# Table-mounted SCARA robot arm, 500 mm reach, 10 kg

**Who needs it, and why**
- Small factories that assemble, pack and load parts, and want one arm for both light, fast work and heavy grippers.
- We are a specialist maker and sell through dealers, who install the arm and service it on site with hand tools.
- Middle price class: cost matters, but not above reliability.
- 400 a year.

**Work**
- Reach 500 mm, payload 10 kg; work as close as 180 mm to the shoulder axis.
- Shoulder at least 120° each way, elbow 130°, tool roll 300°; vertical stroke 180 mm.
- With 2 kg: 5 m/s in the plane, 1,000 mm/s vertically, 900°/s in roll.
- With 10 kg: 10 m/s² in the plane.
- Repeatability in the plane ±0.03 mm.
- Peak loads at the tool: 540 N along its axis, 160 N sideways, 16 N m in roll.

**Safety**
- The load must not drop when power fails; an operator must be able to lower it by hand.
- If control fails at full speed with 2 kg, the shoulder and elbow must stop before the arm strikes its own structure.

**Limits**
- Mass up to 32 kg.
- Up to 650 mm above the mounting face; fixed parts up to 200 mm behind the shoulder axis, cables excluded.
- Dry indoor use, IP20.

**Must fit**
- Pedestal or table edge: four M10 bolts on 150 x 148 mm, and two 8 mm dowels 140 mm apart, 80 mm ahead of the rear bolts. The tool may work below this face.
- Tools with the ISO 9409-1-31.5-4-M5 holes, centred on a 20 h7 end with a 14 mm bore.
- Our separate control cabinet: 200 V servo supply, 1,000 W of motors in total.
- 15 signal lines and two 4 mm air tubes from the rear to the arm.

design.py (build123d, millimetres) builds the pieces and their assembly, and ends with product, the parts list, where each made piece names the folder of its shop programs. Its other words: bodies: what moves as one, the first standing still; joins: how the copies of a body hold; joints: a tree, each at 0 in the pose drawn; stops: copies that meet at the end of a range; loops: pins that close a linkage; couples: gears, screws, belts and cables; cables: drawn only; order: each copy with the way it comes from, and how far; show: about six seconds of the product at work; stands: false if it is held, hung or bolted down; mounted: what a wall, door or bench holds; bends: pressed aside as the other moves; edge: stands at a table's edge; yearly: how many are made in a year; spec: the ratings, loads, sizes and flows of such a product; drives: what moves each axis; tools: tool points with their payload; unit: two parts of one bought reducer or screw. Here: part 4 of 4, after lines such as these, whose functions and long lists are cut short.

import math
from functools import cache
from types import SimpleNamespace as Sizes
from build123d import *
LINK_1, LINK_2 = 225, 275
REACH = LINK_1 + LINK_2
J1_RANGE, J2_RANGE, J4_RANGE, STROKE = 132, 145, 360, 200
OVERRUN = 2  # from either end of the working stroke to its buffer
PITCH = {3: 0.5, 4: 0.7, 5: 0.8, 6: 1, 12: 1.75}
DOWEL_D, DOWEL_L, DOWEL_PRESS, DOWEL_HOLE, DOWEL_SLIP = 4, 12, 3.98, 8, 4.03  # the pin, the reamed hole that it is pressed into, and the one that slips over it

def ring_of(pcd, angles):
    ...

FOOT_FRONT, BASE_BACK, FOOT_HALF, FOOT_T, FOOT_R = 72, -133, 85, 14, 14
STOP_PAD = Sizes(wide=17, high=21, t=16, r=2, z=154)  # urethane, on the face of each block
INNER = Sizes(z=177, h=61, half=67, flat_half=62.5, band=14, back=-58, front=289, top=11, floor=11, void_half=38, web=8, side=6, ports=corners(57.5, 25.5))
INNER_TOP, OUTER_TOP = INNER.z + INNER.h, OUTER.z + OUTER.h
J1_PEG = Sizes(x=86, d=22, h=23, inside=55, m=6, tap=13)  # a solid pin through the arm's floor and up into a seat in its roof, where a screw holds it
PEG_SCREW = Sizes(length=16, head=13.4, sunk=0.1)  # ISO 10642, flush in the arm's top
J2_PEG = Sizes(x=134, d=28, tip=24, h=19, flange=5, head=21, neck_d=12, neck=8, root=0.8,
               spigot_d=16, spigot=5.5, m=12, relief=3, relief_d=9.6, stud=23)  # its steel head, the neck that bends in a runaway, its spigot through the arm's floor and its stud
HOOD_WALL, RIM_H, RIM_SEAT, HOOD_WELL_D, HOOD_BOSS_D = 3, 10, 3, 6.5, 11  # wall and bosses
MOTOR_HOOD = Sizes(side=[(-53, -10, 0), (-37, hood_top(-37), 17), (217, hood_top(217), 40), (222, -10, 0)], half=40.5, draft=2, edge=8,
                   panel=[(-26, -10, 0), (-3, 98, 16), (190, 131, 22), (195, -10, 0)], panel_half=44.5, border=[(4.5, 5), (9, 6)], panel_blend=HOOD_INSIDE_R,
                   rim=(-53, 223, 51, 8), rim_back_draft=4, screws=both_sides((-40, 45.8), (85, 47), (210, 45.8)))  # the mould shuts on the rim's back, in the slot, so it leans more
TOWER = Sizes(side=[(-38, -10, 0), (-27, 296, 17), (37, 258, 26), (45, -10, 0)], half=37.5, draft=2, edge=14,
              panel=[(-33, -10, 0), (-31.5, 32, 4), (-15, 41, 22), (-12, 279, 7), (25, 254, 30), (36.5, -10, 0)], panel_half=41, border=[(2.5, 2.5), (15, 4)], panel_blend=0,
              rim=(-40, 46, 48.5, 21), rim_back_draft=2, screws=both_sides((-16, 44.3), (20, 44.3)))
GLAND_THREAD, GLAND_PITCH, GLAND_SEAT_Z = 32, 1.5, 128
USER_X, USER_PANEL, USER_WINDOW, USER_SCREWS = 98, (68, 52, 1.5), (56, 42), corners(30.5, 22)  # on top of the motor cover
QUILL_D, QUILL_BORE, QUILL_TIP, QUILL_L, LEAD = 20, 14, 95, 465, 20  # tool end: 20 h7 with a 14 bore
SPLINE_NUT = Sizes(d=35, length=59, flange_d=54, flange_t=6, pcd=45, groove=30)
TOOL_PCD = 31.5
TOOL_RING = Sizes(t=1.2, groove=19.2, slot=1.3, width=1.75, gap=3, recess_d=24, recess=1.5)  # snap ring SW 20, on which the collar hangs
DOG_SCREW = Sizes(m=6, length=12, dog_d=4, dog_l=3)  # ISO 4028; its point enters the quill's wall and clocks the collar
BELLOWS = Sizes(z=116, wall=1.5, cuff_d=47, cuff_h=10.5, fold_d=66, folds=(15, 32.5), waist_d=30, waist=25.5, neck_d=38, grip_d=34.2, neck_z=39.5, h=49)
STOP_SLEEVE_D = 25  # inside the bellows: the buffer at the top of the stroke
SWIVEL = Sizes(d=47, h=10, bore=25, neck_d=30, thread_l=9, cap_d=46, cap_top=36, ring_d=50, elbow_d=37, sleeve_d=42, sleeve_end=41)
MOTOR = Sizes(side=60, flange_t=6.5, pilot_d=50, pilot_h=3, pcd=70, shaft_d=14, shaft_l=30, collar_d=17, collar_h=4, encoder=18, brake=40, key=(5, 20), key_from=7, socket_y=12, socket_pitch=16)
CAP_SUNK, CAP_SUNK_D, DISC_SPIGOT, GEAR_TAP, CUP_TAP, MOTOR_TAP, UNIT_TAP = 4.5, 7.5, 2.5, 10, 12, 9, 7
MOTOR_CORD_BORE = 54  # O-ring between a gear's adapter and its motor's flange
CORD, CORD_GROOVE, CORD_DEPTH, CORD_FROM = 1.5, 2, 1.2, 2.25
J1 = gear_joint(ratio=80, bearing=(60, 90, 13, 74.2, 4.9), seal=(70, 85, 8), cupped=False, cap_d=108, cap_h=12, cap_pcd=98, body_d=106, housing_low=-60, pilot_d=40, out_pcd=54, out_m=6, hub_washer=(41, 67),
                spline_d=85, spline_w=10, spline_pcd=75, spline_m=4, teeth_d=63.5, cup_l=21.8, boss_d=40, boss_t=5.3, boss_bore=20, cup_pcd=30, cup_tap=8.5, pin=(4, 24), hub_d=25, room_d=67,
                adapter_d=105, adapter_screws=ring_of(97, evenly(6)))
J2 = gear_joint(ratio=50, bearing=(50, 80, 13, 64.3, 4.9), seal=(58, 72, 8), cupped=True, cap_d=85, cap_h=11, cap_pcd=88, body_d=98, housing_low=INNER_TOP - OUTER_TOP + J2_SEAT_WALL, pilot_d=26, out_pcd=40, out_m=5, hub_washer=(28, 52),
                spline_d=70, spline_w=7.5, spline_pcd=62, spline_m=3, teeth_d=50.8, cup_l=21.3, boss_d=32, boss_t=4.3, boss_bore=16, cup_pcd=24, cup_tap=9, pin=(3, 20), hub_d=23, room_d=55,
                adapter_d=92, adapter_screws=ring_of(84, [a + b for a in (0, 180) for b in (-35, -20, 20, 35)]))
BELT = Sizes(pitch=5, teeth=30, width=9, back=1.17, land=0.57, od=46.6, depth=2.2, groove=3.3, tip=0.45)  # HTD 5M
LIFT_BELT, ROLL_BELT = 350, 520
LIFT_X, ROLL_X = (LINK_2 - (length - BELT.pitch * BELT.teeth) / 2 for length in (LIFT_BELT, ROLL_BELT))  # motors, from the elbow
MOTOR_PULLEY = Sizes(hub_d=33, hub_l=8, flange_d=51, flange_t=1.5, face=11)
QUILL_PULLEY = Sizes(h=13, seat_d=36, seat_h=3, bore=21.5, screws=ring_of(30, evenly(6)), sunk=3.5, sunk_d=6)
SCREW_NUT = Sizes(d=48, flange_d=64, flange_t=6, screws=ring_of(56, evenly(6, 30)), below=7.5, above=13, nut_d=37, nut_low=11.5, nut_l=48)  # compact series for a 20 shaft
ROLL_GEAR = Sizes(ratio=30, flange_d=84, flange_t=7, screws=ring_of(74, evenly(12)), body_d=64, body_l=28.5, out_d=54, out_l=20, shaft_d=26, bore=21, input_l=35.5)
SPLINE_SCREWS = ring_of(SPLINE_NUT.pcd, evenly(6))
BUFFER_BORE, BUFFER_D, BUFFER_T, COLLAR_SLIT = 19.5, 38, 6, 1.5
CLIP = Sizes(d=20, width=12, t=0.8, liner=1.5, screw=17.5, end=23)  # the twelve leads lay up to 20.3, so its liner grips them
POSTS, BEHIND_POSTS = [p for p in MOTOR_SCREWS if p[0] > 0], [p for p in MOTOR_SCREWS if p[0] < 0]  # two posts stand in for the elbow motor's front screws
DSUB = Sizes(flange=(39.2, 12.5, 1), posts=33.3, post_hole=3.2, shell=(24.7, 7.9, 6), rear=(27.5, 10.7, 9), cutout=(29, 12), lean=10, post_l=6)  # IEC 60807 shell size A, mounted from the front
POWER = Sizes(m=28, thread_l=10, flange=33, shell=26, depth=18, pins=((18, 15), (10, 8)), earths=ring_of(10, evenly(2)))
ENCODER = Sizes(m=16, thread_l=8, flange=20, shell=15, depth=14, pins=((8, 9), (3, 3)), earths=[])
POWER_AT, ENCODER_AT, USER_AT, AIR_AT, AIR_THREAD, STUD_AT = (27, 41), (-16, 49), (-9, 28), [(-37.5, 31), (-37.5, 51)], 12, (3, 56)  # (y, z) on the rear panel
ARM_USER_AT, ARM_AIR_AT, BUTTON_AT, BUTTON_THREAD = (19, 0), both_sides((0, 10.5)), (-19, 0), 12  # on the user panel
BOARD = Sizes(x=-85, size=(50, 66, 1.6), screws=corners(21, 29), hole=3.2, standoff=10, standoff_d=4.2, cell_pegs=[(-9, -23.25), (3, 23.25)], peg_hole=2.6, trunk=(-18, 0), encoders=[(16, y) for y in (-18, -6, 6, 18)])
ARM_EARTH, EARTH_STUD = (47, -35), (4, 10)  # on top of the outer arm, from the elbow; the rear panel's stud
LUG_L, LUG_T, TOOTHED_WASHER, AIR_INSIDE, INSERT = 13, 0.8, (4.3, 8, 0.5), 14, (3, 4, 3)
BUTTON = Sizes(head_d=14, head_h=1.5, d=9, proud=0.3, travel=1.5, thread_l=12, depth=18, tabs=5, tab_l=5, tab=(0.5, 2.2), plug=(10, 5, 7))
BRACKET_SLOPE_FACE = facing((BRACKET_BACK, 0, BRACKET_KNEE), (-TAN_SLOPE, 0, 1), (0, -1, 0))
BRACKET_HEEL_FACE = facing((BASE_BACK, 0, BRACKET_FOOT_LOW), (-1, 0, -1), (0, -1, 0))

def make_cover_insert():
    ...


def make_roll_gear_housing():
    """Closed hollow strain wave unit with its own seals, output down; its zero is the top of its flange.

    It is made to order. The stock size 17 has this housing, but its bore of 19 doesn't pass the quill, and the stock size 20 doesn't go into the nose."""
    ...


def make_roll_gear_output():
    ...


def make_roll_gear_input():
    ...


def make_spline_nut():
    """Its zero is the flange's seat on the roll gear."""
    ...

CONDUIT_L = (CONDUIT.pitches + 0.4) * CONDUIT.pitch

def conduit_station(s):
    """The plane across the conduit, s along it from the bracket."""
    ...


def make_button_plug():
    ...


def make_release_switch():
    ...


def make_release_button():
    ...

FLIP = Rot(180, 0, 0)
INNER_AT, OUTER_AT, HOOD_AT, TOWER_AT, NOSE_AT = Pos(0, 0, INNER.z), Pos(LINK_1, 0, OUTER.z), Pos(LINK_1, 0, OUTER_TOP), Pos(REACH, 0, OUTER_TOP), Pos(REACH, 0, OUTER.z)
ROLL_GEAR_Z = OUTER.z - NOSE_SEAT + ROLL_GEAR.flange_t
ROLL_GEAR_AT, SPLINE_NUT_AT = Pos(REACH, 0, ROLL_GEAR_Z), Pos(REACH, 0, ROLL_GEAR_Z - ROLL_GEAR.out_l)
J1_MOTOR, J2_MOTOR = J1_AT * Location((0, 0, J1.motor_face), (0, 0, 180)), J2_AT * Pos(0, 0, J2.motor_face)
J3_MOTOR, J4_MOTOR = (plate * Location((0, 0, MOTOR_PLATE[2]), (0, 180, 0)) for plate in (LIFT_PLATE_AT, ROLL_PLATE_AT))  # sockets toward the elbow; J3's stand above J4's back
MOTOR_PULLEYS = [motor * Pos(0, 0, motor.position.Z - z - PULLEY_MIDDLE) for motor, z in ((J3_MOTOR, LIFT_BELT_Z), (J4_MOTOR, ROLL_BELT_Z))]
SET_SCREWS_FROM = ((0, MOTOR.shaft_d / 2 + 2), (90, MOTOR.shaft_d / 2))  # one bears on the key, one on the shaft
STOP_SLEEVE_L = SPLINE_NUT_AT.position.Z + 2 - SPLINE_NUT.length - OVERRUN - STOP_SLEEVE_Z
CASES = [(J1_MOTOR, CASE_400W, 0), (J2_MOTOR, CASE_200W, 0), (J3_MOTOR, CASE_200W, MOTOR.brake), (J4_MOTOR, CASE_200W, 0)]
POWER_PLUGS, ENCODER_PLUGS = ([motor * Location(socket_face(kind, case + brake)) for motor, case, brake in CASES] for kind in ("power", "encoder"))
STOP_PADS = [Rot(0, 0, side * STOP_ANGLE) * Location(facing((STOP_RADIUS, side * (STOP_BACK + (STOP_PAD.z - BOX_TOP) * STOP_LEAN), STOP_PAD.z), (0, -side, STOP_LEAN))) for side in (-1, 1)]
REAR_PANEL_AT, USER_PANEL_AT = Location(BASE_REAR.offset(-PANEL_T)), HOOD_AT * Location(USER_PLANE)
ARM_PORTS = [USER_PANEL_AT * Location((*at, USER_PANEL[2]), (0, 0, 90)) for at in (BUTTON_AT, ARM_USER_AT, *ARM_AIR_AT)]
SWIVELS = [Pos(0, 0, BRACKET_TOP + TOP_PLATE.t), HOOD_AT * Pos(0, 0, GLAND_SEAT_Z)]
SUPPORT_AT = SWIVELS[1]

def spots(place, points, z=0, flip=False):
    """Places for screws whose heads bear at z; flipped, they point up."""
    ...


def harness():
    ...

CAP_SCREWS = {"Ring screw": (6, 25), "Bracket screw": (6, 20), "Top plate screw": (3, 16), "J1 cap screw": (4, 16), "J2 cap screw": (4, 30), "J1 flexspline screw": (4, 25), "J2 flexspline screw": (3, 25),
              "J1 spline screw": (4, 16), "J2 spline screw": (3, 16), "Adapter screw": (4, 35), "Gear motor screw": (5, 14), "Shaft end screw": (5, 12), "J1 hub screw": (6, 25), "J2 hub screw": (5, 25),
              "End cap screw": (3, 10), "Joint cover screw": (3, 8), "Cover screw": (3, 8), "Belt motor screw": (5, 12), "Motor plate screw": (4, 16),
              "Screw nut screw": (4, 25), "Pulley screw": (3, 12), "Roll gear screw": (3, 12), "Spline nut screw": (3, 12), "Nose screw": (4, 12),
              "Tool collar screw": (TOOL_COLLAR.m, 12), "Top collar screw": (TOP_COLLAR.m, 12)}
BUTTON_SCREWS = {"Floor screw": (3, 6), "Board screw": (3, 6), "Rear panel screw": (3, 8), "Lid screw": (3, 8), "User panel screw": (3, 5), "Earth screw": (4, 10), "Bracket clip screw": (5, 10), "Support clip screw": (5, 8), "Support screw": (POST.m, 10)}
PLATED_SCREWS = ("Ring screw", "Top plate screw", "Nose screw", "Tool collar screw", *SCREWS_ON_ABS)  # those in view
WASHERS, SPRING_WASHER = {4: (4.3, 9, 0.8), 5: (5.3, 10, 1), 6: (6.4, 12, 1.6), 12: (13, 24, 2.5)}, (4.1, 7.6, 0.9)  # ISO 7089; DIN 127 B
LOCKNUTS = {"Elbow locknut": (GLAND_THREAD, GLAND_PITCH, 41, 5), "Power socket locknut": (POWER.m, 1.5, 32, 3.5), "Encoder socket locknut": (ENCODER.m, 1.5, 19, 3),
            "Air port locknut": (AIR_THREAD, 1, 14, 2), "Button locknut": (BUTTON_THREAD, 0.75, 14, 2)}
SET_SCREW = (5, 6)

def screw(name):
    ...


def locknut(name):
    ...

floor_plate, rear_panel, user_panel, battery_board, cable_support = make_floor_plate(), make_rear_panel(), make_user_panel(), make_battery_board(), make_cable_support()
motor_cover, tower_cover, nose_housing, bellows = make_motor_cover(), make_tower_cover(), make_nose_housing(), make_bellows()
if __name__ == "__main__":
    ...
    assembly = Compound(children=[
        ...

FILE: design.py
        ROLL_GEAR_AT * make_roll_gear_housing(),  # Roll gear housing-1
        ROLL_GEAR_AT * make_roll_gear_input(),  # Roll gear input-1
        ROLL_GEAR_AT * make_roll_gear_output(),  # Roll gear output-1
        *[at * screw("Roll gear screw") for at in spots(ROLL_GEAR_AT, ROLL_GEAR.screws)],  # Roll gear screw
        SPLINE_NUT_AT * make_spline_nut(),  # Spline nut-1
        *[at * screw("Spline nut screw") for at in spots(SPLINE_NUT_AT, SPLINE_SCREWS, -SPLINE_NUT.flange_t, True)],  # Spline nut screw
        Pos(REACH, 0, BELLOWS.z) * bellows,  # Bellows-1

        SUPPORT_AT * cable_support,  # Cable support-1
        *[at * screw("Support screw") for at in spots(SUPPORT_AT, POSTS)],  # Support screw
        HOOD_AT * motor_cover,  # Motor cover-1
        TOWER_AT * tower_cover,  # Tower cover-1
        *[at * screw("Cover screw") for at in spots(HOOD_AT, MOTOR_HOOD.screws, RIM_SEAT) + spots(TOWER_AT, TOWER.screws, RIM_SEAT)],  # Cover screw
        USER_PANEL_AT * user_panel,  # User panel-1
        *[at * screw("User panel screw") for at in spots(USER_PANEL_AT, USER_SCREWS, USER_PANEL[2])],  # User panel screw
        *[at * make_cover_insert() for at in spots(USER_PANEL_AT, USER_SCREWS)],  # Cover insert
        ARM_PORTS[0] * make_release_switch(),  # Brake release switch-1
        ARM_PORTS[0] * make_release_button(),  # Brake release button-1
        ARM_PORTS[0] * Pos(0, 0, -USER_PANEL[2]) * FLIP * locknut("Button locknut"),  # Button locknut-1
        ARM_PORTS[0] * Pos(0, 0, -BUTTON.depth) * make_button_plug(),  # Button plug-1
    ])


# ---------------------------------------------------------------- the product
def each(name, last, first=1):
    return [f"{name}-{k}" for k in range(first, last + 1)]


def one(*names):
    return [name if name[-1].isdigit() and "-" in name[-3:] or name[0] == "@" else f"{name}-1" for name in names]


def made(material, finish, **names):
    return {name: {"folder": folder, "material": material, "finish": finish} for folder, name in names.items()}


def unit(name, finish, material, **more):
    return lambda grams, **own: {"bought": name, "finish": finish, "material": material, "grams": grams, **more, **own}


def thread(d, pitch, start, end, male=False):
    return {"male": male, "d": d, "pitch": pitch, "from": list(start), "to": list(end)}


def tapped_ring(points, z, depth):
    return [thread(3, PITCH[3], (x, y, z), (x, y, z + depth)) for x, y in points]


def gear_pieces(j, g, size, torque, rating, grams):
    """The bought parts of a strain wave joint; grams: circular spline, flexspline, wave generator, the bearing's rings, the seal."""
    gear = unit(f"strain wave reducer, cup component set {size}, {g.ratio} to 1, {torque} N m, hub bored {MOTOR.shaft_d}, boss reamed for dowels", "steel", "alloy steel 42CrMo4")
    bearing = unit("crossed roller bearing {} x {} x {}, split outer ring, {rating} kN".format(*g.bearing[:3], rating=rating), "steel", "bearing steel 100Cr6")
    return {f"{j} circular spline": gear(grams[0]), f"{j} flexspline": gear(grams[1]), f"{j} wave generator": gear(grams[2]), f"{j} bearing outer ring": bearing(grams[3]), f"{j} bearing inner ring": bearing(grams[4]),
            f"{j} seal": seal_piece(g.seal, grams[5]), f"{j} cap O-ring": {"bought": f"ORING {g.cord_bore}x{CORD}"}, f"{j} adapter O-ring": {"bought": f"ORING {g.spline_d}x{CORD}"},
            f"{j} flexspline pin": {"bought": "ISO2338 {}x{}".format(*g.pin)}}


def seal_piece(sizes, grams):
    return unit("rotary shaft seal {} x {} x {}, type A, nbr".format(*sizes), "black rubber", "rubber NBR")(grams)


def motor_pieces(j, watts, torque, case, rotor, brake=0):
    servo = unit(f"AC servo motor 200 V {watts} W, {torque} N m, 5000 rpm peak, 60 mm flange, shaft seal, absolute encoder, thermal protector" + ", 24 V holding brake 1.27 N m" * bool(brake), "black paint", "aluminium 6063-T6")
    shaft_end = [thread(5, PITCH[5], (0, 0, MOTOR.shaft_l), (0, 0, MOTOR.shaft_l - 10))]
    return {f"{j} motor case": servo(case), f"{j} motor rotor": servo(rotor, finish="steel", material="steel C45", threads=shaft_end), f"{j} encoder": servo(110, finish="black plastic", material="PBT-GF30"),
            **({f"{j} brake": servo(brake)} if brake else {})}


def put(*names, way=None, travel=60, **more):
    return {"put": one(*names), **({"from": [round(v, 4) for v in way], "travel": travel} if way else {}), **more}


def group(name, *steps):
    return {"group": name, "steps": list(steps)}


ABOVE, BELOW, AHEAD, BEHIND, LEFT, RIGHT = (0, 0, 1), (0, 0, -1), (1, 0, 0), (-1, 0, 0), (0, 1, 0), (0, -1, 0)


def out_of(place, way=ABOVE):
    return tuple((place * Pos(way)).position - place.position)


def gear_steps(j, n, out, back):
    """A strain wave joint on the bench: its output side faces out, its motor back."""
    ring, screws = f"{j} cap O-ring", each(f"{j} cap screw", 8)
    motor_screws = each("Gear motor screw", 4) if j == "J1" else each("Gear motor screw", 6, 5) + each("Support post", 2)
    if j == "J1":
        close = [group("J1 cap", put("J1 bearing cap"), put("J1 seal", way=out), put(ring, way=back))]
        steps = [put("J1 ring"), put("Cap dowel", way=out), put("@J1 output", way=out, travel=100), put("@J1 cap", way=out), put(*screws, way=out)]
    else:
        close = [group("J2 body", put("J2 housing"), put(ring, way=out))]
        steps = [put("J2 bearing cap"), put("J2 seal", way=out), put("@J2 output", way=back, travel=100), put("@J2 body", way=back), put(*screws, way=back)]
    return [group(f"{j} cup", put(f"{j} clamp disc"), put(f"{j} flexspline", way=back), put(*each(f"{j} flexspline pin", 4), way=out)),
            group(f"{j} output", put(f"{j} hub"), put(f"Hub dowel-{n}", way=out), put(f"{j} bearing inner ring", f"{j} bearing outer ring", way=back), put(f"@{j} cup", way=back),
                  put(f"{j} flexspline washer", way=back), put(*each(f"{j} flexspline screw", 8), way=back)),
            *close,
            group(f"{j} gear", *steps, put(f"{j} circular spline", way=back), put(*each(f"{j} spline screw", 12), way=back)),
            group(f"{j} motor", put(f"{j} motor case", f"{j} motor rotor", f"{j} encoder"), put(f"Shaft key-{n}", way=out_of(CASES[n - 1][0], AHEAD)), put(f"Motor O-ring-{n}", way=out), put(f"{j} motor adapter", way=out),
                  put(*motor_screws, way=back, travel=120), put(f"{j} wave generator", way=out), put(f"End washer-{n}", way=out), put(f"Shaft end screw-{n}", way=out),
                  put(f"{j} adapter O-ring", way=out))]


def belt_motor_steps(j, n):
    pulley, braked = MOTOR_PULLEYS[n - 1], j == "J3"
    return group(f"{j} motor", put(f"{j} motor case", f"{j} motor rotor", *[f"{j} brake"] * braked, f"{j} encoder"), put(f"Shaft key-{n + 2}", way=out_of(pulley, AHEAD)), put(f"Motor plate-{n}", way=BELOW),
                 put(*each("Belt motor screw", 4 * n, 4 * n - 3), way=ABOVE, travel=140), put(f"Motor pulley-{n}", way=BELOW), put(f"Pulley set screw-{2 * n - 1}", way=out_of(pulley, AHEAD)),
                 put(f"Pulley set screw-{2 * n}", way=out_of(pulley, LEFT)))


def plug_step(n, away, *more):
    """A motor's plugs are brought in front of their sockets from away, and pushed home."""
    return put(f"Servo plug-{n}", f"Encoder plug-{n}", *more, path=[[round(8 * v) for v in out_of(POWER_PLUGS[n - 1])], [60 * v for v in away]])


def earth_steps(first, last, way, fastener):
    return [*[put(*each(name, last, first), way=way) for name in ("Toothed washer", "Earth lug", "Earth washer")], put(*fastener, way=way)]


def hinge(name, on, moves, x, z, limit=None):
    return {"name": name, "type": "hinge", "on": on, "moves": moves, "at": [x, 0, z], "axis": [0, 0, 1], **({"range": [-limit, limit]} if limit else {})}


def gear_output(j, n):
    return [*one(f"{j} hub", f"{j} bearing inner ring", f"{j} clamp disc", f"{j} flexspline", f"{j} flexspline washer", f"{j} hub washer", f"Hub dowel-{n}"),
            *each(f"{j} flexspline pin", 4), *each(f"{j} flexspline screw", 8), *each(f"{j} hub screw", 8)]


def gear_rotor(j, n):
    return one(f"{j} motor rotor", f"{j} wave generator", f"Shaft key-{n}", f"End washer-{n}", f"Shaft end screw-{n}")


def belt_rotor(j, n):
    return [*one(f"{j} motor rotor", f"Motor pulley-{n}", f"Shaft key-{n + 2}"), *each("Pulley set screw", 2 * n, 2 * n - 1)]


SILVER, WHITE, ORANGE = "#aeb3ba paint", "#f1f2f5 plastic", "#e8590c plastic"
PANEL_OUT, PANEL_IN = out_of(USER_PANEL_AT), out_of(USER_PANEL_AT, BELOW)
screw_unit = unit(f"ball screw {QUILL_D} x {LEAD} with spline tracks, hollow shaft {QUILL_L} long, rotary nut", "steel", "hardened shaft steel")
roll_gear = unit(f"strain wave reducer, hollow unit made to order on frame 17, {ROLL_GEAR.ratio} to 1, 9 N m, 18 N m peak, bore {ROLL_GEAR.bore}", "steel", "alloy steel 42CrMo4")
gland_thread = [thread(GLAND_THREAD, GLAND_PITCH, (0, 0, 0), (0, 0, -SWIVEL.thread_l), True)]
straight_fitting, elbow_fitting = (unit(f"swivel conduit fitting, {shape}, size 29, M32 x 1.5", "black plastic", "PA6") for shape in ("straight", "45 degree elbow"))
p_clip = unit(f"rubber-lined steel P-clip for a bundle of {CLIP.d}, long tab, M5", "zinc steel", "steel DC01")
push_button = unit("panel push button 12 mm, momentary, flush, 2 A", "stainless steel", "stainless steel 304")

product = {
    "name": "SCARA robot, 500 mm reach, 10 kg",
    "yearly": 400,
    "pieces": {
        **made("aluminium A356", SILVER, base="Base", bracket="Bracket"),  # heat treated to T6 before machining
        **made("aluminium 6063-T6", "anodised aluminium", inner_arm="Inner arm", outer_arm="Outer arm"),
        **made("aluminium 6061-T6", "anodised aluminium", bracket_top_plate="Bracket top plate", quill_pulley="Quill pulley"),
        **made("aluminium 6061-T6", "aluminium", j1_motor_adapter="J1 motor adapter", j2_motor_adapter="J2 motor adapter", motor_plate="Motor plate", nut_cap="Nut cap"),
        **made("aluminium 6061-T6", "#f1f2f5 paint", nose_housing="Nose housing"),
        **made("aluminium 7075-T6", "aluminium", j2_housing="J2 housing"),
        **made("steel C45", "zinc steel", j1_ring="J1 ring", j1_bearing_cap="J1 bearing cap", j2_bearing_cap="J2 bearing cap"),
        **made("steel C45", "chrome", tool_collar="Tool collar", top_collar="Top collar"),
        **made("steel C45", "steel", j1_hub="J1 hub", j2_hub="J2 hub"),
        **made("alloy steel 42CrMo4", "steel", j1_clamp_disc="J1 clamp disc", j2_clamp_disc="J2 clamp disc"),
        **made("steel C45", "blackened steel", j1_stop_peg="J1 stop peg", j2_stop_peg="J2 stop peg"),
        **made("spring steel", "steel", j1_flexspline_washer="J1 flexspline washer", j2_flexspline_washer="J2 flexspline washer", j1_hub_washer="J1 hub washer", j2_hub_washer="J2 hub washer"),
        **made("spring steel", "steel", end_washer="End washer"),
        **made("structural steel S355", "#e8590c paint", cable_support="Cable support"),
        **made("free-cutting steel 11SMnPb30", "zinc steel", support_post="Support post"),
        **made("steel DC01", "zinc steel", floor_plate="Floor plate", user_panel="User panel"),
        **made("steel DC01", SILVER, rear_panel="Rear panel", bracket_lid="Bracket lid"),
        **made("steel DC01", "black paint", heel_plate="Heel plate"),
        **made("ABS", WHITE, inner_end_cap="Inner end cap", outer_end_cap="Outer end cap", joint_cover="Joint cover"),
        **made("ABS V0", ORANGE, motor_cover="Motor cover", tower_cover="Tower cover"),
        **made("rubber NBR", "black rubber", bellows="Bellows"),
        **made("TPU", "black rubber", j2_stop_buffer="J2 stop buffer"),
        **made("FR4", "green", battery_board="Battery board"),
        **gear_pieces("J1", J1, 25, 63, 24.3, (210, 84, 126, 173, 127, 28)),
        **gear_pieces("J2", J2, 20, 25, 20.9, (140, 56, 84, 155, 115, 22)),
        **motor_pieces("J1", 400, 1.27, 870, 320), **motor_pieces("J2", 200, 0.64, 570, 220), **motor_pieces("J3", 200, 0.64, 570, 220, 450), **motor_pieces("J4", 200, 0.64, 570, 220),
        "Shaft key": unit("parallel key DIN6885 A 5 x 5 x 20, steel C45", "steel", "steel C45")(3.7),
        "Servo plug": unit("keyed servo motor power plug, square, 4 pins, angled, 250 V 9 A", "black plastic", "PA6")(6),
        "Encoder plug": unit("keyed servo encoder plug, round, 7 pins, angled, 30 V 1 A", "black plastic", "PA6")(5),
        "Brake plug": unit("keyed servo brake plug, flat, 2 pins, angled, 50 V 3 A", "black plastic", "PA6")(3),
        "User plug": unit("keyed crimp plug, 2 x 8 ways, 2 mm pitch, 3 A", "white plastic", "PA6")(1.5),
        "Button plug": unit("crimp plug for a push button's two tabs, 2 A", "white plastic", "PA6")(0.6),
        "Motor pulley": unit("timing pulley HTD 5M, 30 teeth, 9 mm belt, bore 14, keyway", "aluminium", "aluminium 6061-T6")(
            70, threads=[thread(5, PITCH[5], *[(*ring_of(d, [turn])[0], MOTOR_PULLEY.hub_l / 2) for d in (MOTOR_PULLEY.hub_d, MOTOR.shaft_d)]) for turn, _ in SET_SCREWS_FROM]),
        **{name: unit(f"timing belt round-tooth 5 mm, 9 wide, endless, {length} long, {length // BELT.pitch} teeth", "black rubber", "rubber CR")(0.036 * length, flexible=True)
           for name, length in (("Lift belt", LIFT_BELT), ("Roll belt", ROLL_BELT))},
        "Quill": screw_unit(545), "Screw nut ring": screw_unit(150), "Screw nut": screw_unit(300, threads=tapped_ring(QUILL_PULLEY.screws, -SCREW_NUT.nut_low, UNIT_TAP)),
        "Spline nut": unit(f"flanged ball spline nut for a {QUILL_D} mm shaft", "steel", "bearing steel 100Cr6")(330),
        "Roll gear housing": roll_gear(680), "Roll gear output": roll_gear(200, threads=tapped_ring(SPLINE_SCREWS, -ROLL_GEAR.out_l, UNIT_TAP)),
        "Roll gear input": roll_gear(120, threads=tapped_ring(QUILL_PULLEY.screws, ROLL_GEAR.input_l, 1 - UNIT_TAP)),
        "Motor O-ring": {"bought": f"ORING {MOTOR_CORD_BORE}x{CORD}"},
        "Circlip": unit("shaft circlip DIN 471 20 x 1.2, groove 19 x 1.3", "blackened spring steel", "spring steel")(1.3, flexible=True),
        "Tool ring": unit("shaft snap ring SW 20, {t} thick, groove {groove} x {slot}".format(**vars(TOOL_RING)), "blackened spring steel", "spring steel")(1, flexible=True),
        "Dog screw": unit(f"dog point set screw, ISO 4028, M{DOG_SCREW.m} x {DOG_SCREW.length}, 45H", "blackened steel", "alloy steel 42CrMo4")(
            1.9, threads=[thread(DOG_SCREW.m, PITCH[DOG_SCREW.m], (0, 0, DOG_SCREW.length - DOG_SCREW.dog_l), (0, 0, 0), True)]),
        "Stop pad": unit("urethane buffer pad {wide} x {high} x {t}, 95 Shore A".format(**vars(STOP_PAD)), "black rubber", "TPU")(6.8),
        "Stop sleeve": unit(f"urethane buffer tube {BUFFER_BORE} x {STOP_SLEEVE_D} x {STOP_SLEEVE_L:g}, 60 Shore D", "black rubber", "TPU")(7),
        "Buffer": unit(f"urethane buffer washer {BUFFER_BORE} x {BUFFER_D} x {BUFFER_T}, 90 Shore A", "black rubber", "TPU")(6),
        "Conduit": unit("corrugated conduit, size 29, PA12, for robots", "black plastic", "PA12")(45, flexible=True),
        "Straight fitting socket": straight_fitting(14, threads=gland_thread), "Straight fitting": straight_fitting(26),
        "Elbow fitting socket": elbow_fitting(14, threads=gland_thread), "Elbow fitting": elbow_fitting(42),
        "Clip band": p_clip(8), "Clip liner": p_clip(2, finish="black rubber", material="rubber EPDM"),
        **{name: unit(f"circular {kind}, bulkhead M{c.m} x 1.5", "nickel", "brass C360")(grams, threads=[thread(c.m, 1.5, (0, 0, 0), (0, 0, -c.thread_l), True)])
           for name, kind, c, grams in (("Power socket", "power socket, 21 crimp pins 250 V 8 A and 2 leading earth pins for 1.5 mm2", POWER, 80), ("Encoder socket", "signal socket, 12 crimp pins, 60 V 3 A", ENCODER, 22))},
        "Signal socket": unit("D-sub socket, 15 pins, 3 A, with a keyed header on its back", "nickel", "steel DC01")(9),
        "Jack post": unit("D-sub jack post M3", "nickel", "brass C360")(1, threads=[thread(3, PITCH[3], (0, 0, 0), (0, 0, -DSUB.post_l), True)]),
        "Air port": unit("bulkhead push-in union for 4 mm tube, M12 x 1, 10 bar", "nickel", "brass C360")(14, threads=[thread(AIR_THREAD, 1, (0, 0, 0), (0, 0, -11), True)]),
        "Brake release switch": push_button(5, threads=[thread(BUTTON_THREAD, 0.75, (0, 0, 0), (0, 0, -BUTTON.thread_l), True)]), "Brake release button": push_button(0.8),
        "Earth washer": unit("spring lock washer M4, DIN 127 B, {} x {} x {}".format(*SPRING_WASHER), "zinc steel", "spring steel")(0.2),
        "Toothed washer": unit("serrated lock washer M4, DIN 6798 A, {} x {} x {}".format(*TOOTHED_WASHER), "zinc steel", "spring steel")(0.15),
        "Earth lug": unit("crimp ring terminal M4, bare, 1.5-2.5 mm2", "tin", "copper")(1),
        **{name: unit(f"thin panel nut M{m}x{pitch}, hexagon {flats}, {h} thick, brass", "nickel", "brass C360")(round(0.0085 * h * (0.866 * flats ** 2 - 0.785 * m ** 2), 1), threads=[thread(m, pitch, (0, 0, 0), (0, 0, h))])
           for name, (m, pitch, flats, h) in LOCKNUTS.items()},
        **{name: {"bought": f"ISO4762 M{m}x{length}", **({"finish": "zinc steel"} if name in PLATED_SCREWS else {})} for name, (m, length) in CAP_SCREWS.items()},
        **{name: {"bought": f"ISO7380 M{m}x{length}", "finish": "zinc steel"} for name, (m, length) in BUTTON_SCREWS.items()},
        **{name: {"bought": f"ISO2338 {DOWEL_D}x{DOWEL_L}"} for name in ("Ring dowel", "Cap dowel", "Hub dowel")},
        "J1 peg screw": {"bought": f"ISO10642 M{J1_PEG.m}x{PEG_SCREW.length}", "finish": "zinc steel"}, "J2 peg washer": {"bought": f"ISO7089 M{J2_PEG.m}"}, "J2 peg nut": {"bought": f"ISO4032 M{J2_PEG.m}"},
        "Pulley set screw": {"bought": "ISO4026 M{}x{}".format(*SET_SCREW)}, "Standoff": {"bought": f"STANDOFF M3x{BOARD.standoff}"},
        "Bracket washer": {"bought": "ISO7089 M6"}, "Motor plate washer": {"bought": "ISO7089 M4"}, "Clip washer": {"bought": "ISO7089 M5"}, "Jack post nut": {"bought": "ISO4032 M3"},
        "Cover insert": {"bought": f"INSERT M{INSERT[0]}x{INSERT[2]}"}, "Earth stud": {"bought": "STUD M{}x{}".format(*EARTH_STUD)}, "Earth nut": {"bought": "ISO4032 M4"},
    },

    "bodies": {
        "base": ["Base-1"],
        "shoulder rotor": gear_rotor("J1", 1),
        "inner arm": [*one("Inner arm", "J1 stop peg", "J1 peg screw"), *gear_output("J1", 1), *gear_output("J2", 2), *each("Inner end cap", 2), *each("End cap screw", 8), *each("Joint cover", 2), *each("Joint cover screw", 8)],
        "outer arm": [*one("Outer arm", "J2 housing", "J2 bearing outer ring", "J2 bearing cap", "J2 cap O-ring", "J2 seal", "J2 circular spline", "J2 motor adapter", "J2 adapter O-ring", "J2 stop peg", "J2 stop buffer", "J2 peg washer", "J2 peg nut",
                           "J2 motor case", "J2 encoder", "J3 motor case", "J3 brake", "J3 encoder", "J4 motor case", "J4 encoder", "Lift belt", "Roll belt", "Screw nut ring", "Nut cap", "Nose housing", "Motor O-ring-2", "Roll gear housing",
                           "Cable support", "Clip band-2", "Clip liner-2", "Clip washer-2", "Support clip screw", "Toothed washer-3", "Earth lug-3", "Earth washer-3", "Earth screw-3", "Motor cover", "Tower cover", "User panel", "Signal socket-2", "Brake release switch",
                           "User plug-2", "Button plug", "Brake plug", "Button locknut", "Elbow fitting socket", "Elbow locknut"),
                      *each("J2 cap screw", 8), *each("J2 spline screw", 12), *each("Adapter screw", 14, 7), *each("Gear motor screw", 6, 5), *each("Support post", 2), *each("Support screw", 2), *each("Outer end cap", 2), *each("End cap screw", 16, 9),
                      *each("Servo plug", 4, 2), *each("Encoder plug", 4, 2), *each("Motor plate", 2), *each("Belt motor screw", 8), *each("Motor plate washer", 8), *each("Motor plate screw", 8), *each("Screw nut screw", 6),
                      *each("Nose screw", 4), *each("Roll gear screw", 12), *each("Cover screw", 10), *each("User panel screw", 4), *each("Cover insert", 4), *each("Jack post", 4, 3), *each("Jack post nut", 4, 3),
                      *each("Air port", 4, 3), *each("Air port locknut", 4, 3)],
        "elbow rotor": gear_rotor("J2", 2),
        "spline nut": [*one("Spline nut", "Roll gear output", "Bellows"), *each("Spline nut screw", 6)],
        "quill": one("Quill", "Buffer", "Top collar", "Top collar screw", "Circlip", "Stop sleeve", "Tool collar", "Tool collar screw", "Dog screw", "Tool ring"),
        "screw nut": [*one("Screw nut", "Quill pulley-1"), *each("Pulley screw", 6)],
        "roll input": [*one("Roll gear input", "Quill pulley-2"), *each("Pulley screw", 12, 7)],
        "lift rotor": belt_rotor("J3", 1),
        "roll rotor": belt_rotor("J4", 2),
        "release button": one("Brake release button"),
        "conduit": one("Straight fitting", "Conduit", "Elbow fitting"),
    },
    "joins": [*[[standoff, "Floor plate-1", "press"] for standoff in each("Standoff", 4)],
              ["Ring dowel-1", "Base-1", "press"], ["Cap dowel-1", "J1 ring-1", "press"], ["Hub dowel-1", "J1 hub-1", "press"], ["Hub dowel-2", "J2 hub-1", "press"],
              ["J1 seal-1", "J1 bearing cap-1", "press"], ["J2 seal-1", "J2 bearing cap-1", "press"],
              *[[insert, "Motor cover-1", "press"] for insert in each("Cover insert", 4)],  # knurled, and set with heat
              ["Tool collar-1", "Quill-1", "clamp"], ["Top collar-1", "Quill-1", "clamp"], ["Buffer-1", "Quill-1", "press"], ["Stop sleeve-1", "Quill-1", "press"], ["Bellows-1", "Spline nut-1", "press"],
              ["Conduit-1", "Straight fitting-1", "snap"], ["Conduit-1", "Elbow fitting-1", "snap"],
              *[[pin, f"{j} {part}-1", "press"] for j in ("J1", "J2") for pin in each(f"{j} flexspline pin", 4) for part in ("clamp disc", "flexspline")],
              *[[pad, "Base-1", "glue"] for pad in each("Stop pad", 2)], ["J2 stop buffer-1", "J2 stop peg-1", "glue"], ["Earth stud-1", "Rear panel-1", "press"],
              *[[plug, socket, "press"] for plug, socket in zip(  # each plug also latches
                  [*each("Servo plug", 4), *each("Encoder plug", 4), *each("User plug", 2), *one("Brake plug", "Button plug")],
                  one("J1 motor case", "J2 motor case", "J3 brake", "J4 motor case", *[f"J{k} encoder" for k in (1, 2, 3, 4)], *each("Signal socket", 2), "J3 brake", "Brake release switch"))]],
    "joints": [hinge("shoulder", "base", "inner arm", 0, INNER.z, J1_RANGE),
               hinge("elbow", "inner arm", "outer arm", LINK_1, INNER_TOP, J2_RANGE),
               hinge("roll", "outer arm", "spline nut", REACH, ROLL_GEAR_Z, J4_RANGE),
               {"name": "lift", "type": "slide", "on": "spline nut", "moves": "quill", "at": [REACH, 0, ROLL_GEAR_Z - ROLL_GEAR.out_l], "axis": [0, 0, 1], "range": [-STROKE - OVERRUN, OVERRUN]},
               hinge("shoulder rotor", "base", "shoulder rotor", 0, J1_MOTOR.position.Z),
               hinge("elbow rotor", "outer arm", "elbow rotor", LINK_1, J2_MOTOR.position.Z),
               hinge("screw nut", "outer arm", "screw nut", REACH, OUTER_TOP),
               hinge("lift rotor", "outer arm", "lift rotor", LINK_1 + LIFT_X, J3_MOTOR.position.Z),
               hinge("roll input", "outer arm", "roll input", REACH, ROLL_GEAR_Z),
               hinge("roll rotor", "outer arm", "roll rotor", LINK_1 + ROLL_X, J4_MOTOR.position.Z),
               hinge("conduit swivel", "base", "conduit", 0, SWIVELS[0].position.Z),
               {"name": "brake release", "type": "slide", "on": "outer arm", "moves": "release button", "at": list(ARM_PORTS[0].position), "axis": list(PANEL_IN), "range": [0, BUTTON.travel]}],
    "bends": [["Bellows-1", "Tool collar-1"]],
    "loops": [{"between": ["conduit", "outer arm"], "at": [LINK_1, 0, SWIVELS[1].position.Z], "axis": [0, 0, 1]}],
    "couples": [{"follows": "shoulder rotor", "drive": "shoulder", "ratio": -J1.ratio, "between": ["J1 wave generator-1", "J1 flexspline-1"], "unit": True},
                {"follows": "elbow rotor", "drive": "elbow", "ratio": J2.ratio, "between": ["J2 wave generator-1", "J2 flexspline-1"], "unit": True},
                {"follows": "screw nut", "drive": "lift", "ratio": -360 / LEAD, "between": ["Screw nut-1", "Quill-1"], "unit": True},
                {"follows": "lift rotor", "drive": "screw nut", "between": ["Motor pulley-1", "Quill pulley-1"], "belt": "Lift belt-1"},
                {"follows": "roll input", "drive": "roll", "ratio": -ROLL_GEAR.ratio, "between": ["Roll gear input-1", "Roll gear output-1"], "unit": True},
                {"follows": "roll rotor", "drive": "roll input", "between": ["Motor pulley-2", "Quill pulley-2"], "belt": "Roll belt-1"}],
    "stops": [{"joint": "lift", "at": OVERRUN, "between": ["Stop sleeve-1", "Spline nut-1"]}, {"joint": "lift", "at": -STROKE - OVERRUN, "between": ["Buffer-1", "Nut cap-1"]}],
    # The ranges of shoulder, elbow and roll are the controller's. It also keeps |shoulder + 2 x elbow| under 335 degrees, where the bare outer arm would meet the bracket; a tool narrows that.
    # The pegs meet urethane 1.1 and 0.5 degrees beyond the first two ranges, and the stops should hold a runaway of either joint at full speed, which is to be tested. Only a monitor, still to be designed, can keep the outer arm off the bracket. After a runaway, pad or elbow peg is renewed and the gear checked:
    #   shoulder, 50 J: the pad takes 11 J in 11 mm; the peg, its two seats and the block bear 20 kN, which ends the rest in 2 mm, and the block stands before the arm could reach the bracket
    #   elbow, 29 J: behind the buffer stands the peg's head; its neck bends at 14 kN, which its stud and the arm's floor bear, and the outer arm clears the joint cover by 2 mm
    # The speeds are those for 2 kg. With 10 kg the controller holds the tool to 12 m/s2, turning included: 52 N m at the elbow, and 120 N across the quill.
    # Zero: a 4 mm pin through the inner arm at shoulder and elbow, the quill on its top stop, and the tool collar's slit pointing along the arm.
    # The drivers limit each motor to what its gear bears. Without power the brake holds the screw nut, but only the roll gear's friction keeps the quill from screwing down: the roll motor still needs a brake.
    "drives": [{"joint": "shoulder", "by": ["J1 motor case-1", "J1 motor rotor-1"], "rated": 63, "peak": 137, "speed": 375},
               {"joint": "elbow", "by": ["J2 motor case-1", "J2 motor rotor-1"], "rated": 22, "peak": 56, "speed": 588},
               {"joint": "lift", "by": ["J3 motor case-1", "J3 motor rotor-1"], "rated": 180, "peak": 540, "speed": 1100, "brake": True, "with": "roll"},
               {"joint": "roll", "by": ["J4 motor case-1", "J4 motor rotor-1"], "rated": 9, "peak": 18, "speed": 1000}],  # 16 for the tool, the rest for the screw's own torque at peak thrust
    "tools": [{"on": "Quill-1", "at": [REACH, 0, QUILL_TIP], "payload_kg": 10}],  # the tool is screwed under the tool collar
    # Rails, all from the controller's cabinet, which also holds the mains breaker, the four servo drivers and the stop circuit that cuts them:
    #   200 V three-phase and earth from each driver, by the power socket and an orange cable (4 x 0.75 mm2): J1 2.8 A, limited to 5.1 A; J2, J3 and J4 1.6 A, 4.8 A peak
    #   24 V 0.3 A brake output, behind a diode, and its 0 V, by the power socket and the black cable (2 x 0.5 mm2) to the J3 brake; off, the brake holds
    #   24 V, fused at 1 A and always on, by the power socket and a red wire to the release button, which puts it on the brake through the second red wire
    #   In a mains failure the battery box that comes with the arm is plugged into the power socket instead, and feeds the button's pin and the brake's 0 V
    #   5 V 0.6 A and four serial pairs, by the round encoder socket and the grey cable to the battery board, then a green cable to each encoder
    #   3.6 V from the board's lithium cell, in the green cables: it keeps the encoders' turn counts, and the board's capacitor does so while the cell is changed
    #   protective earth (yellow, 1.5 mm2), from the power socket's two longer pins, which make first: one to the rear panel's stud, one to a screw of its own in the base, and from a second screw to the outer arm
    #   The power socket's other pins: 16 for the motors, 2 for the brake, 1 for the button, 2 spare. Nothing electric touches the inner arm
    #   15 user lines (grey) and two 4 mm air tubes (blue), from the rear panel to the user panel
    # The harness is made and tested on the bench, with the rear panel. Its plugs, lug and tubes are drawn through bracket and conduit one after another, and none fits another's socket.
    # Its loops let the rear panel come out 80 mm, the floor plate 40, and the user panel 30, where it is unplugged. The motor cover then carries nothing and, with the arm stretched, lifts right off.
    "cables": harness(),
    "order": [
        put("Base"), put("Ring dowel", way=ABOVE), *[put(pad, way=out_of(at), travel=20) for pad, at in zip(each("Stop pad", 2), STOP_PADS)],
        *gear_steps("J1", 1, ABOVE, BELOW),
        group("J1 drive", put("@J1 gear"), put("@J1 motor", way=BELOW), put(*each("Adapter screw", 6), way=BELOW)),
        put("@J1 drive", way=ABOVE, travel=180), put(*each("Ring screw", 12), way=ABOVE),
        group("inner arm", put("Inner arm"), put("J1 stop peg", way=BELOW, travel=80), put("J1 peg screw", way=ABOVE)),
        put("@inner arm", way=ABOVE), put("J1 hub washer", way=ABOVE, travel=90), put(*each("J1 hub screw", 8), way=ABOVE, travel=90),
        *gear_steps("J2", 2, BELOW, ABOVE),
        group("quill", put("Quill", "Screw nut", "Screw nut ring"), put("Quill pulley-1", way=BELOW, travel=220), put(*each("Pulley screw", 6), way=BELOW), put("Nut cap", way=ABOVE, travel=270), put("Buffer", way=ABOVE),
              put("Top collar", way=ABOVE), put("Top collar screw", way=LEFT), put("Circlip", way=ABOVE)),
        group("nose", put("Nose housing"), put("Roll gear housing", "Roll gear input", "Roll gear output", way=ABOVE), put(*each("Roll gear screw", 12), way=ABOVE),
              put("Quill pulley-2", way=ABOVE), put(*each("Pulley screw", 12, 7), way=ABOVE), put("Spline nut", way=BELOW), put(*each("Spline nut screw", 6), way=BELOW, travel=90)),
        belt_motor_steps("J3", 1), belt_motor_steps("J4", 2),
        group("elbow peg", put("J2 stop peg"), put("J2 stop buffer", way=BELOW)),
        group("outer arm", put("Outer arm"), put("@elbow peg", way=BELOW), put("J2 peg washer", way=ABOVE, travel=80), put("J2 peg nut", way=ABOVE, travel=80),
              put("@J2 gear", way=BELOW, travel=80), put("@J2 motor", way=ABOVE), put(*each("Adapter screw", 14, 7), way=ABOVE)),
        put("@outer arm", way=ABOVE), put("J2 hub washer", way=BELOW, travel=90), put(*each("J2 hub screw", 8), way=BELOW, travel=90),
        # The belts are laid in through the window, and quill and nose enter their loops. Each motor comes down toward the quill, is hooked into its slack belt and slid back
        # It is pulled back with a spring gauge, 90 N, while its plate's screws are tightened; the belt is then plucked through the window
        put("@J4 motor", way=ABOVE, travel=80), put("Roll belt", in_place="threaded"), put("@J3 motor", way=ABOVE), put("Lift belt", in_place="threaded"),
        put("@quill", way=ABOVE, travel=230), put(*each("Screw nut screw", 6), way=ABOVE), put("@nose", way=BELOW, travel=190), put(*each("Nose screw", 4), way=BELOW),
        put(*each("Motor plate washer", 8), way=ABOVE), put(*each("Motor plate screw", 8), way=ABOVE),
        put("Bellows", way=BELOW, travel=80), put("Stop sleeve", way=BELOW), put("Tool collar", way=BELOW), put("Tool ring", way=BELOW), put("Dog screw", way=BEHIND), put("Tool collar screw", way=LEFT),
        put("Bracket", way=BEHIND), put(*each("Bracket washer", 4), way=BEHIND), put(*each("Bracket screw", 4), way=BEHIND),
        put("Bracket top plate", way=ABOVE), put(*each("Top plate screw", 4), way=ABOVE),
        *earth_steps(1, 2, BEHIND, each("Earth screw", 2)),
        group("rear panel", put("Rear panel"), put("Earth stud", way=BEHIND), put("Power socket", "Encoder socket", "Signal socket-1", *each("Air port", 2), way=BEHIND), put(*each("Jack post", 2), way=BEHIND),
              put(*each("Jack post nut", 2), way=AHEAD), put("Power socket locknut", "Encoder socket locknut", *each("Air port locknut", 2), way=AHEAD), *earth_steps(4, 4, AHEAD, ["Earth nut"]), put("User plug-1", way=AHEAD)),
        put("@rear panel", way=BEHIND, travel=80), put(*each("Rear panel screw", 6), way=BEHIND), plug_step(1, BELOW),
        group("floor", put("Floor plate"), put(*each("Standoff", 4), way=BELOW), put("Battery board", way=ABOVE), put(*each("Board screw", 4), way=ABOVE)),
        put("@floor", way=BELOW), put(*each("Floor screw", 6), way=BELOW),
        group("user panel", put("User panel"), put("Signal socket-2", *each("Air port", 4, 3), way=PANEL_OUT), put("Brake release switch", "Brake release button", way=PANEL_OUT), put(*each("Jack post", 4, 3), way=PANEL_OUT),
              put(*each("Jack post nut", 4, 3), way=PANEL_IN), put("Button locknut", *each("Air port locknut", 4, 3), way=PANEL_IN), put("User plug-2", "Button plug", way=PANEL_IN)),
        group("conduit", put("Conduit"), put("Straight fitting socket", "Straight fitting", way=BELOW), put("Elbow fitting socket", "Elbow fitting", way=conduit_station(CONDUIT_L).z_dir)),
        group("support", put("@conduit"), put("Cable support", way=BELOW), put("Elbow locknut", way=BELOW)),
        put("@support", way=ABOVE), put(*each("Support screw", 2), way=ABOVE),
        # The leads are drawn through, with the covers and the lid off. Each clip is sprung round them and screwed down, and then they are plugged in
        put("Clip band-1", "Clip liner-1", way=BEHIND), put("Clip washer-1", way=BEHIND), put("Bracket clip screw", way=BEHIND),
        put("Clip band-2", "Clip liner-2", way=AHEAD, travel=40), put("Clip washer-2", way=BELOW, travel=20), put("Support clip screw", way=BELOW, travel=20),
        *earth_steps(3, 3, ABOVE, ["Earth screw-3"]), plug_step(2, RIGHT), plug_step(3, LEFT, "Brake plug"), plug_step(4, LEFT),
        group("motor cover", put("Motor cover"), put(*each("Cover insert", 4), way=PANEL_OUT)),
        put("@motor cover", way=ABOVE, travel=220), put("Tower cover", way=ABOVE, travel=280), put(*each("Cover screw", 10), way=ABOVE),
        # The user panel's leads are brought up through the cover's window and plugged in over it
        put("@user panel", way=PANEL_OUT), put(*each("User panel screw", 4), way=PANEL_OUT),
        put("Bracket lid", way=BEHIND), put(*each("Lid screw", 6), way=BEHIND), put(*each("Lid screw", 10, 7), way=BRACKET_SLOPE_FACE.z_dir),
        put("Heel plate", way=BRACKET_HEEL_FACE.z_dir), put(*each("Lid screw", 14, 11), way=BRACKET_HEEL_FACE.z_dir),
        put("Joint cover-1", way=ABOVE, travel=30), put(*each("Joint cover screw", 4), way=ABOVE, travel=30), put("Joint cover-2", way=BELOW), put(*each("Joint cover screw", 8, 5), way=BELOW),
        put("Inner end cap-1", "Outer end cap-1", way=BEHIND, travel=30), put(*each("End cap screw", 4), *each("End cap screw", 12, 9), way=BEHIND, travel=30),
        put("Inner end cap-2", "Outer end cap-2", way=AHEAD, travel=30), put(*each("End cap screw", 8, 5), *each("End cap screw", 16, 13), way=AHEAD, travel=30),
    ],
    "show": [{"move": {"shoulder": -50, "elbow": -60, "roll": 0}, "seconds": 1},
             {"move": {"lift": -85}, "seconds": 0.5}, {"move": {"lift": 0}, "seconds": 0.5},
             {"move": {"shoulder": 85, "elbow": 75, "roll": 180}, "seconds": 1.6},
             {"move": {"lift": -85}, "seconds": 0.5}, {"move": {"roll": 270}, "seconds": 0.4}, {"move": {"lift": 0}, "seconds": 0.5},
             {"move": {"shoulder": 0, "elbow": 0, "roll": 0}, "seconds": 1.2}],
    "stands": False,
    "mounted": ["Base-1"],
    "edge": [1, 0, FOOT_FRONT + 50],  # it stands on a pedestal, and the quill reaches below its foot
    "spec": {"grams": 28000,
             "volts": 200, "watts": 1000, "ip": 20, "mates": [["Tool collar-1", f"PCD {TOOL_PCD}"]],
             "loads": [{"on": "Quill-1", "newtons": newtons, "way": list(way), "at": [REACH, 0, QUILL_TIP]} for newtons, way in ((540, BELOW), (160, LEFT))]  # peak thrust; the payload's side pull, with a third to spare
             + [{"joint": joint, "newton_metres": peak} for joint, peak in (("shoulder", 137), ("elbow", 56), ("roll", 16))]},
}
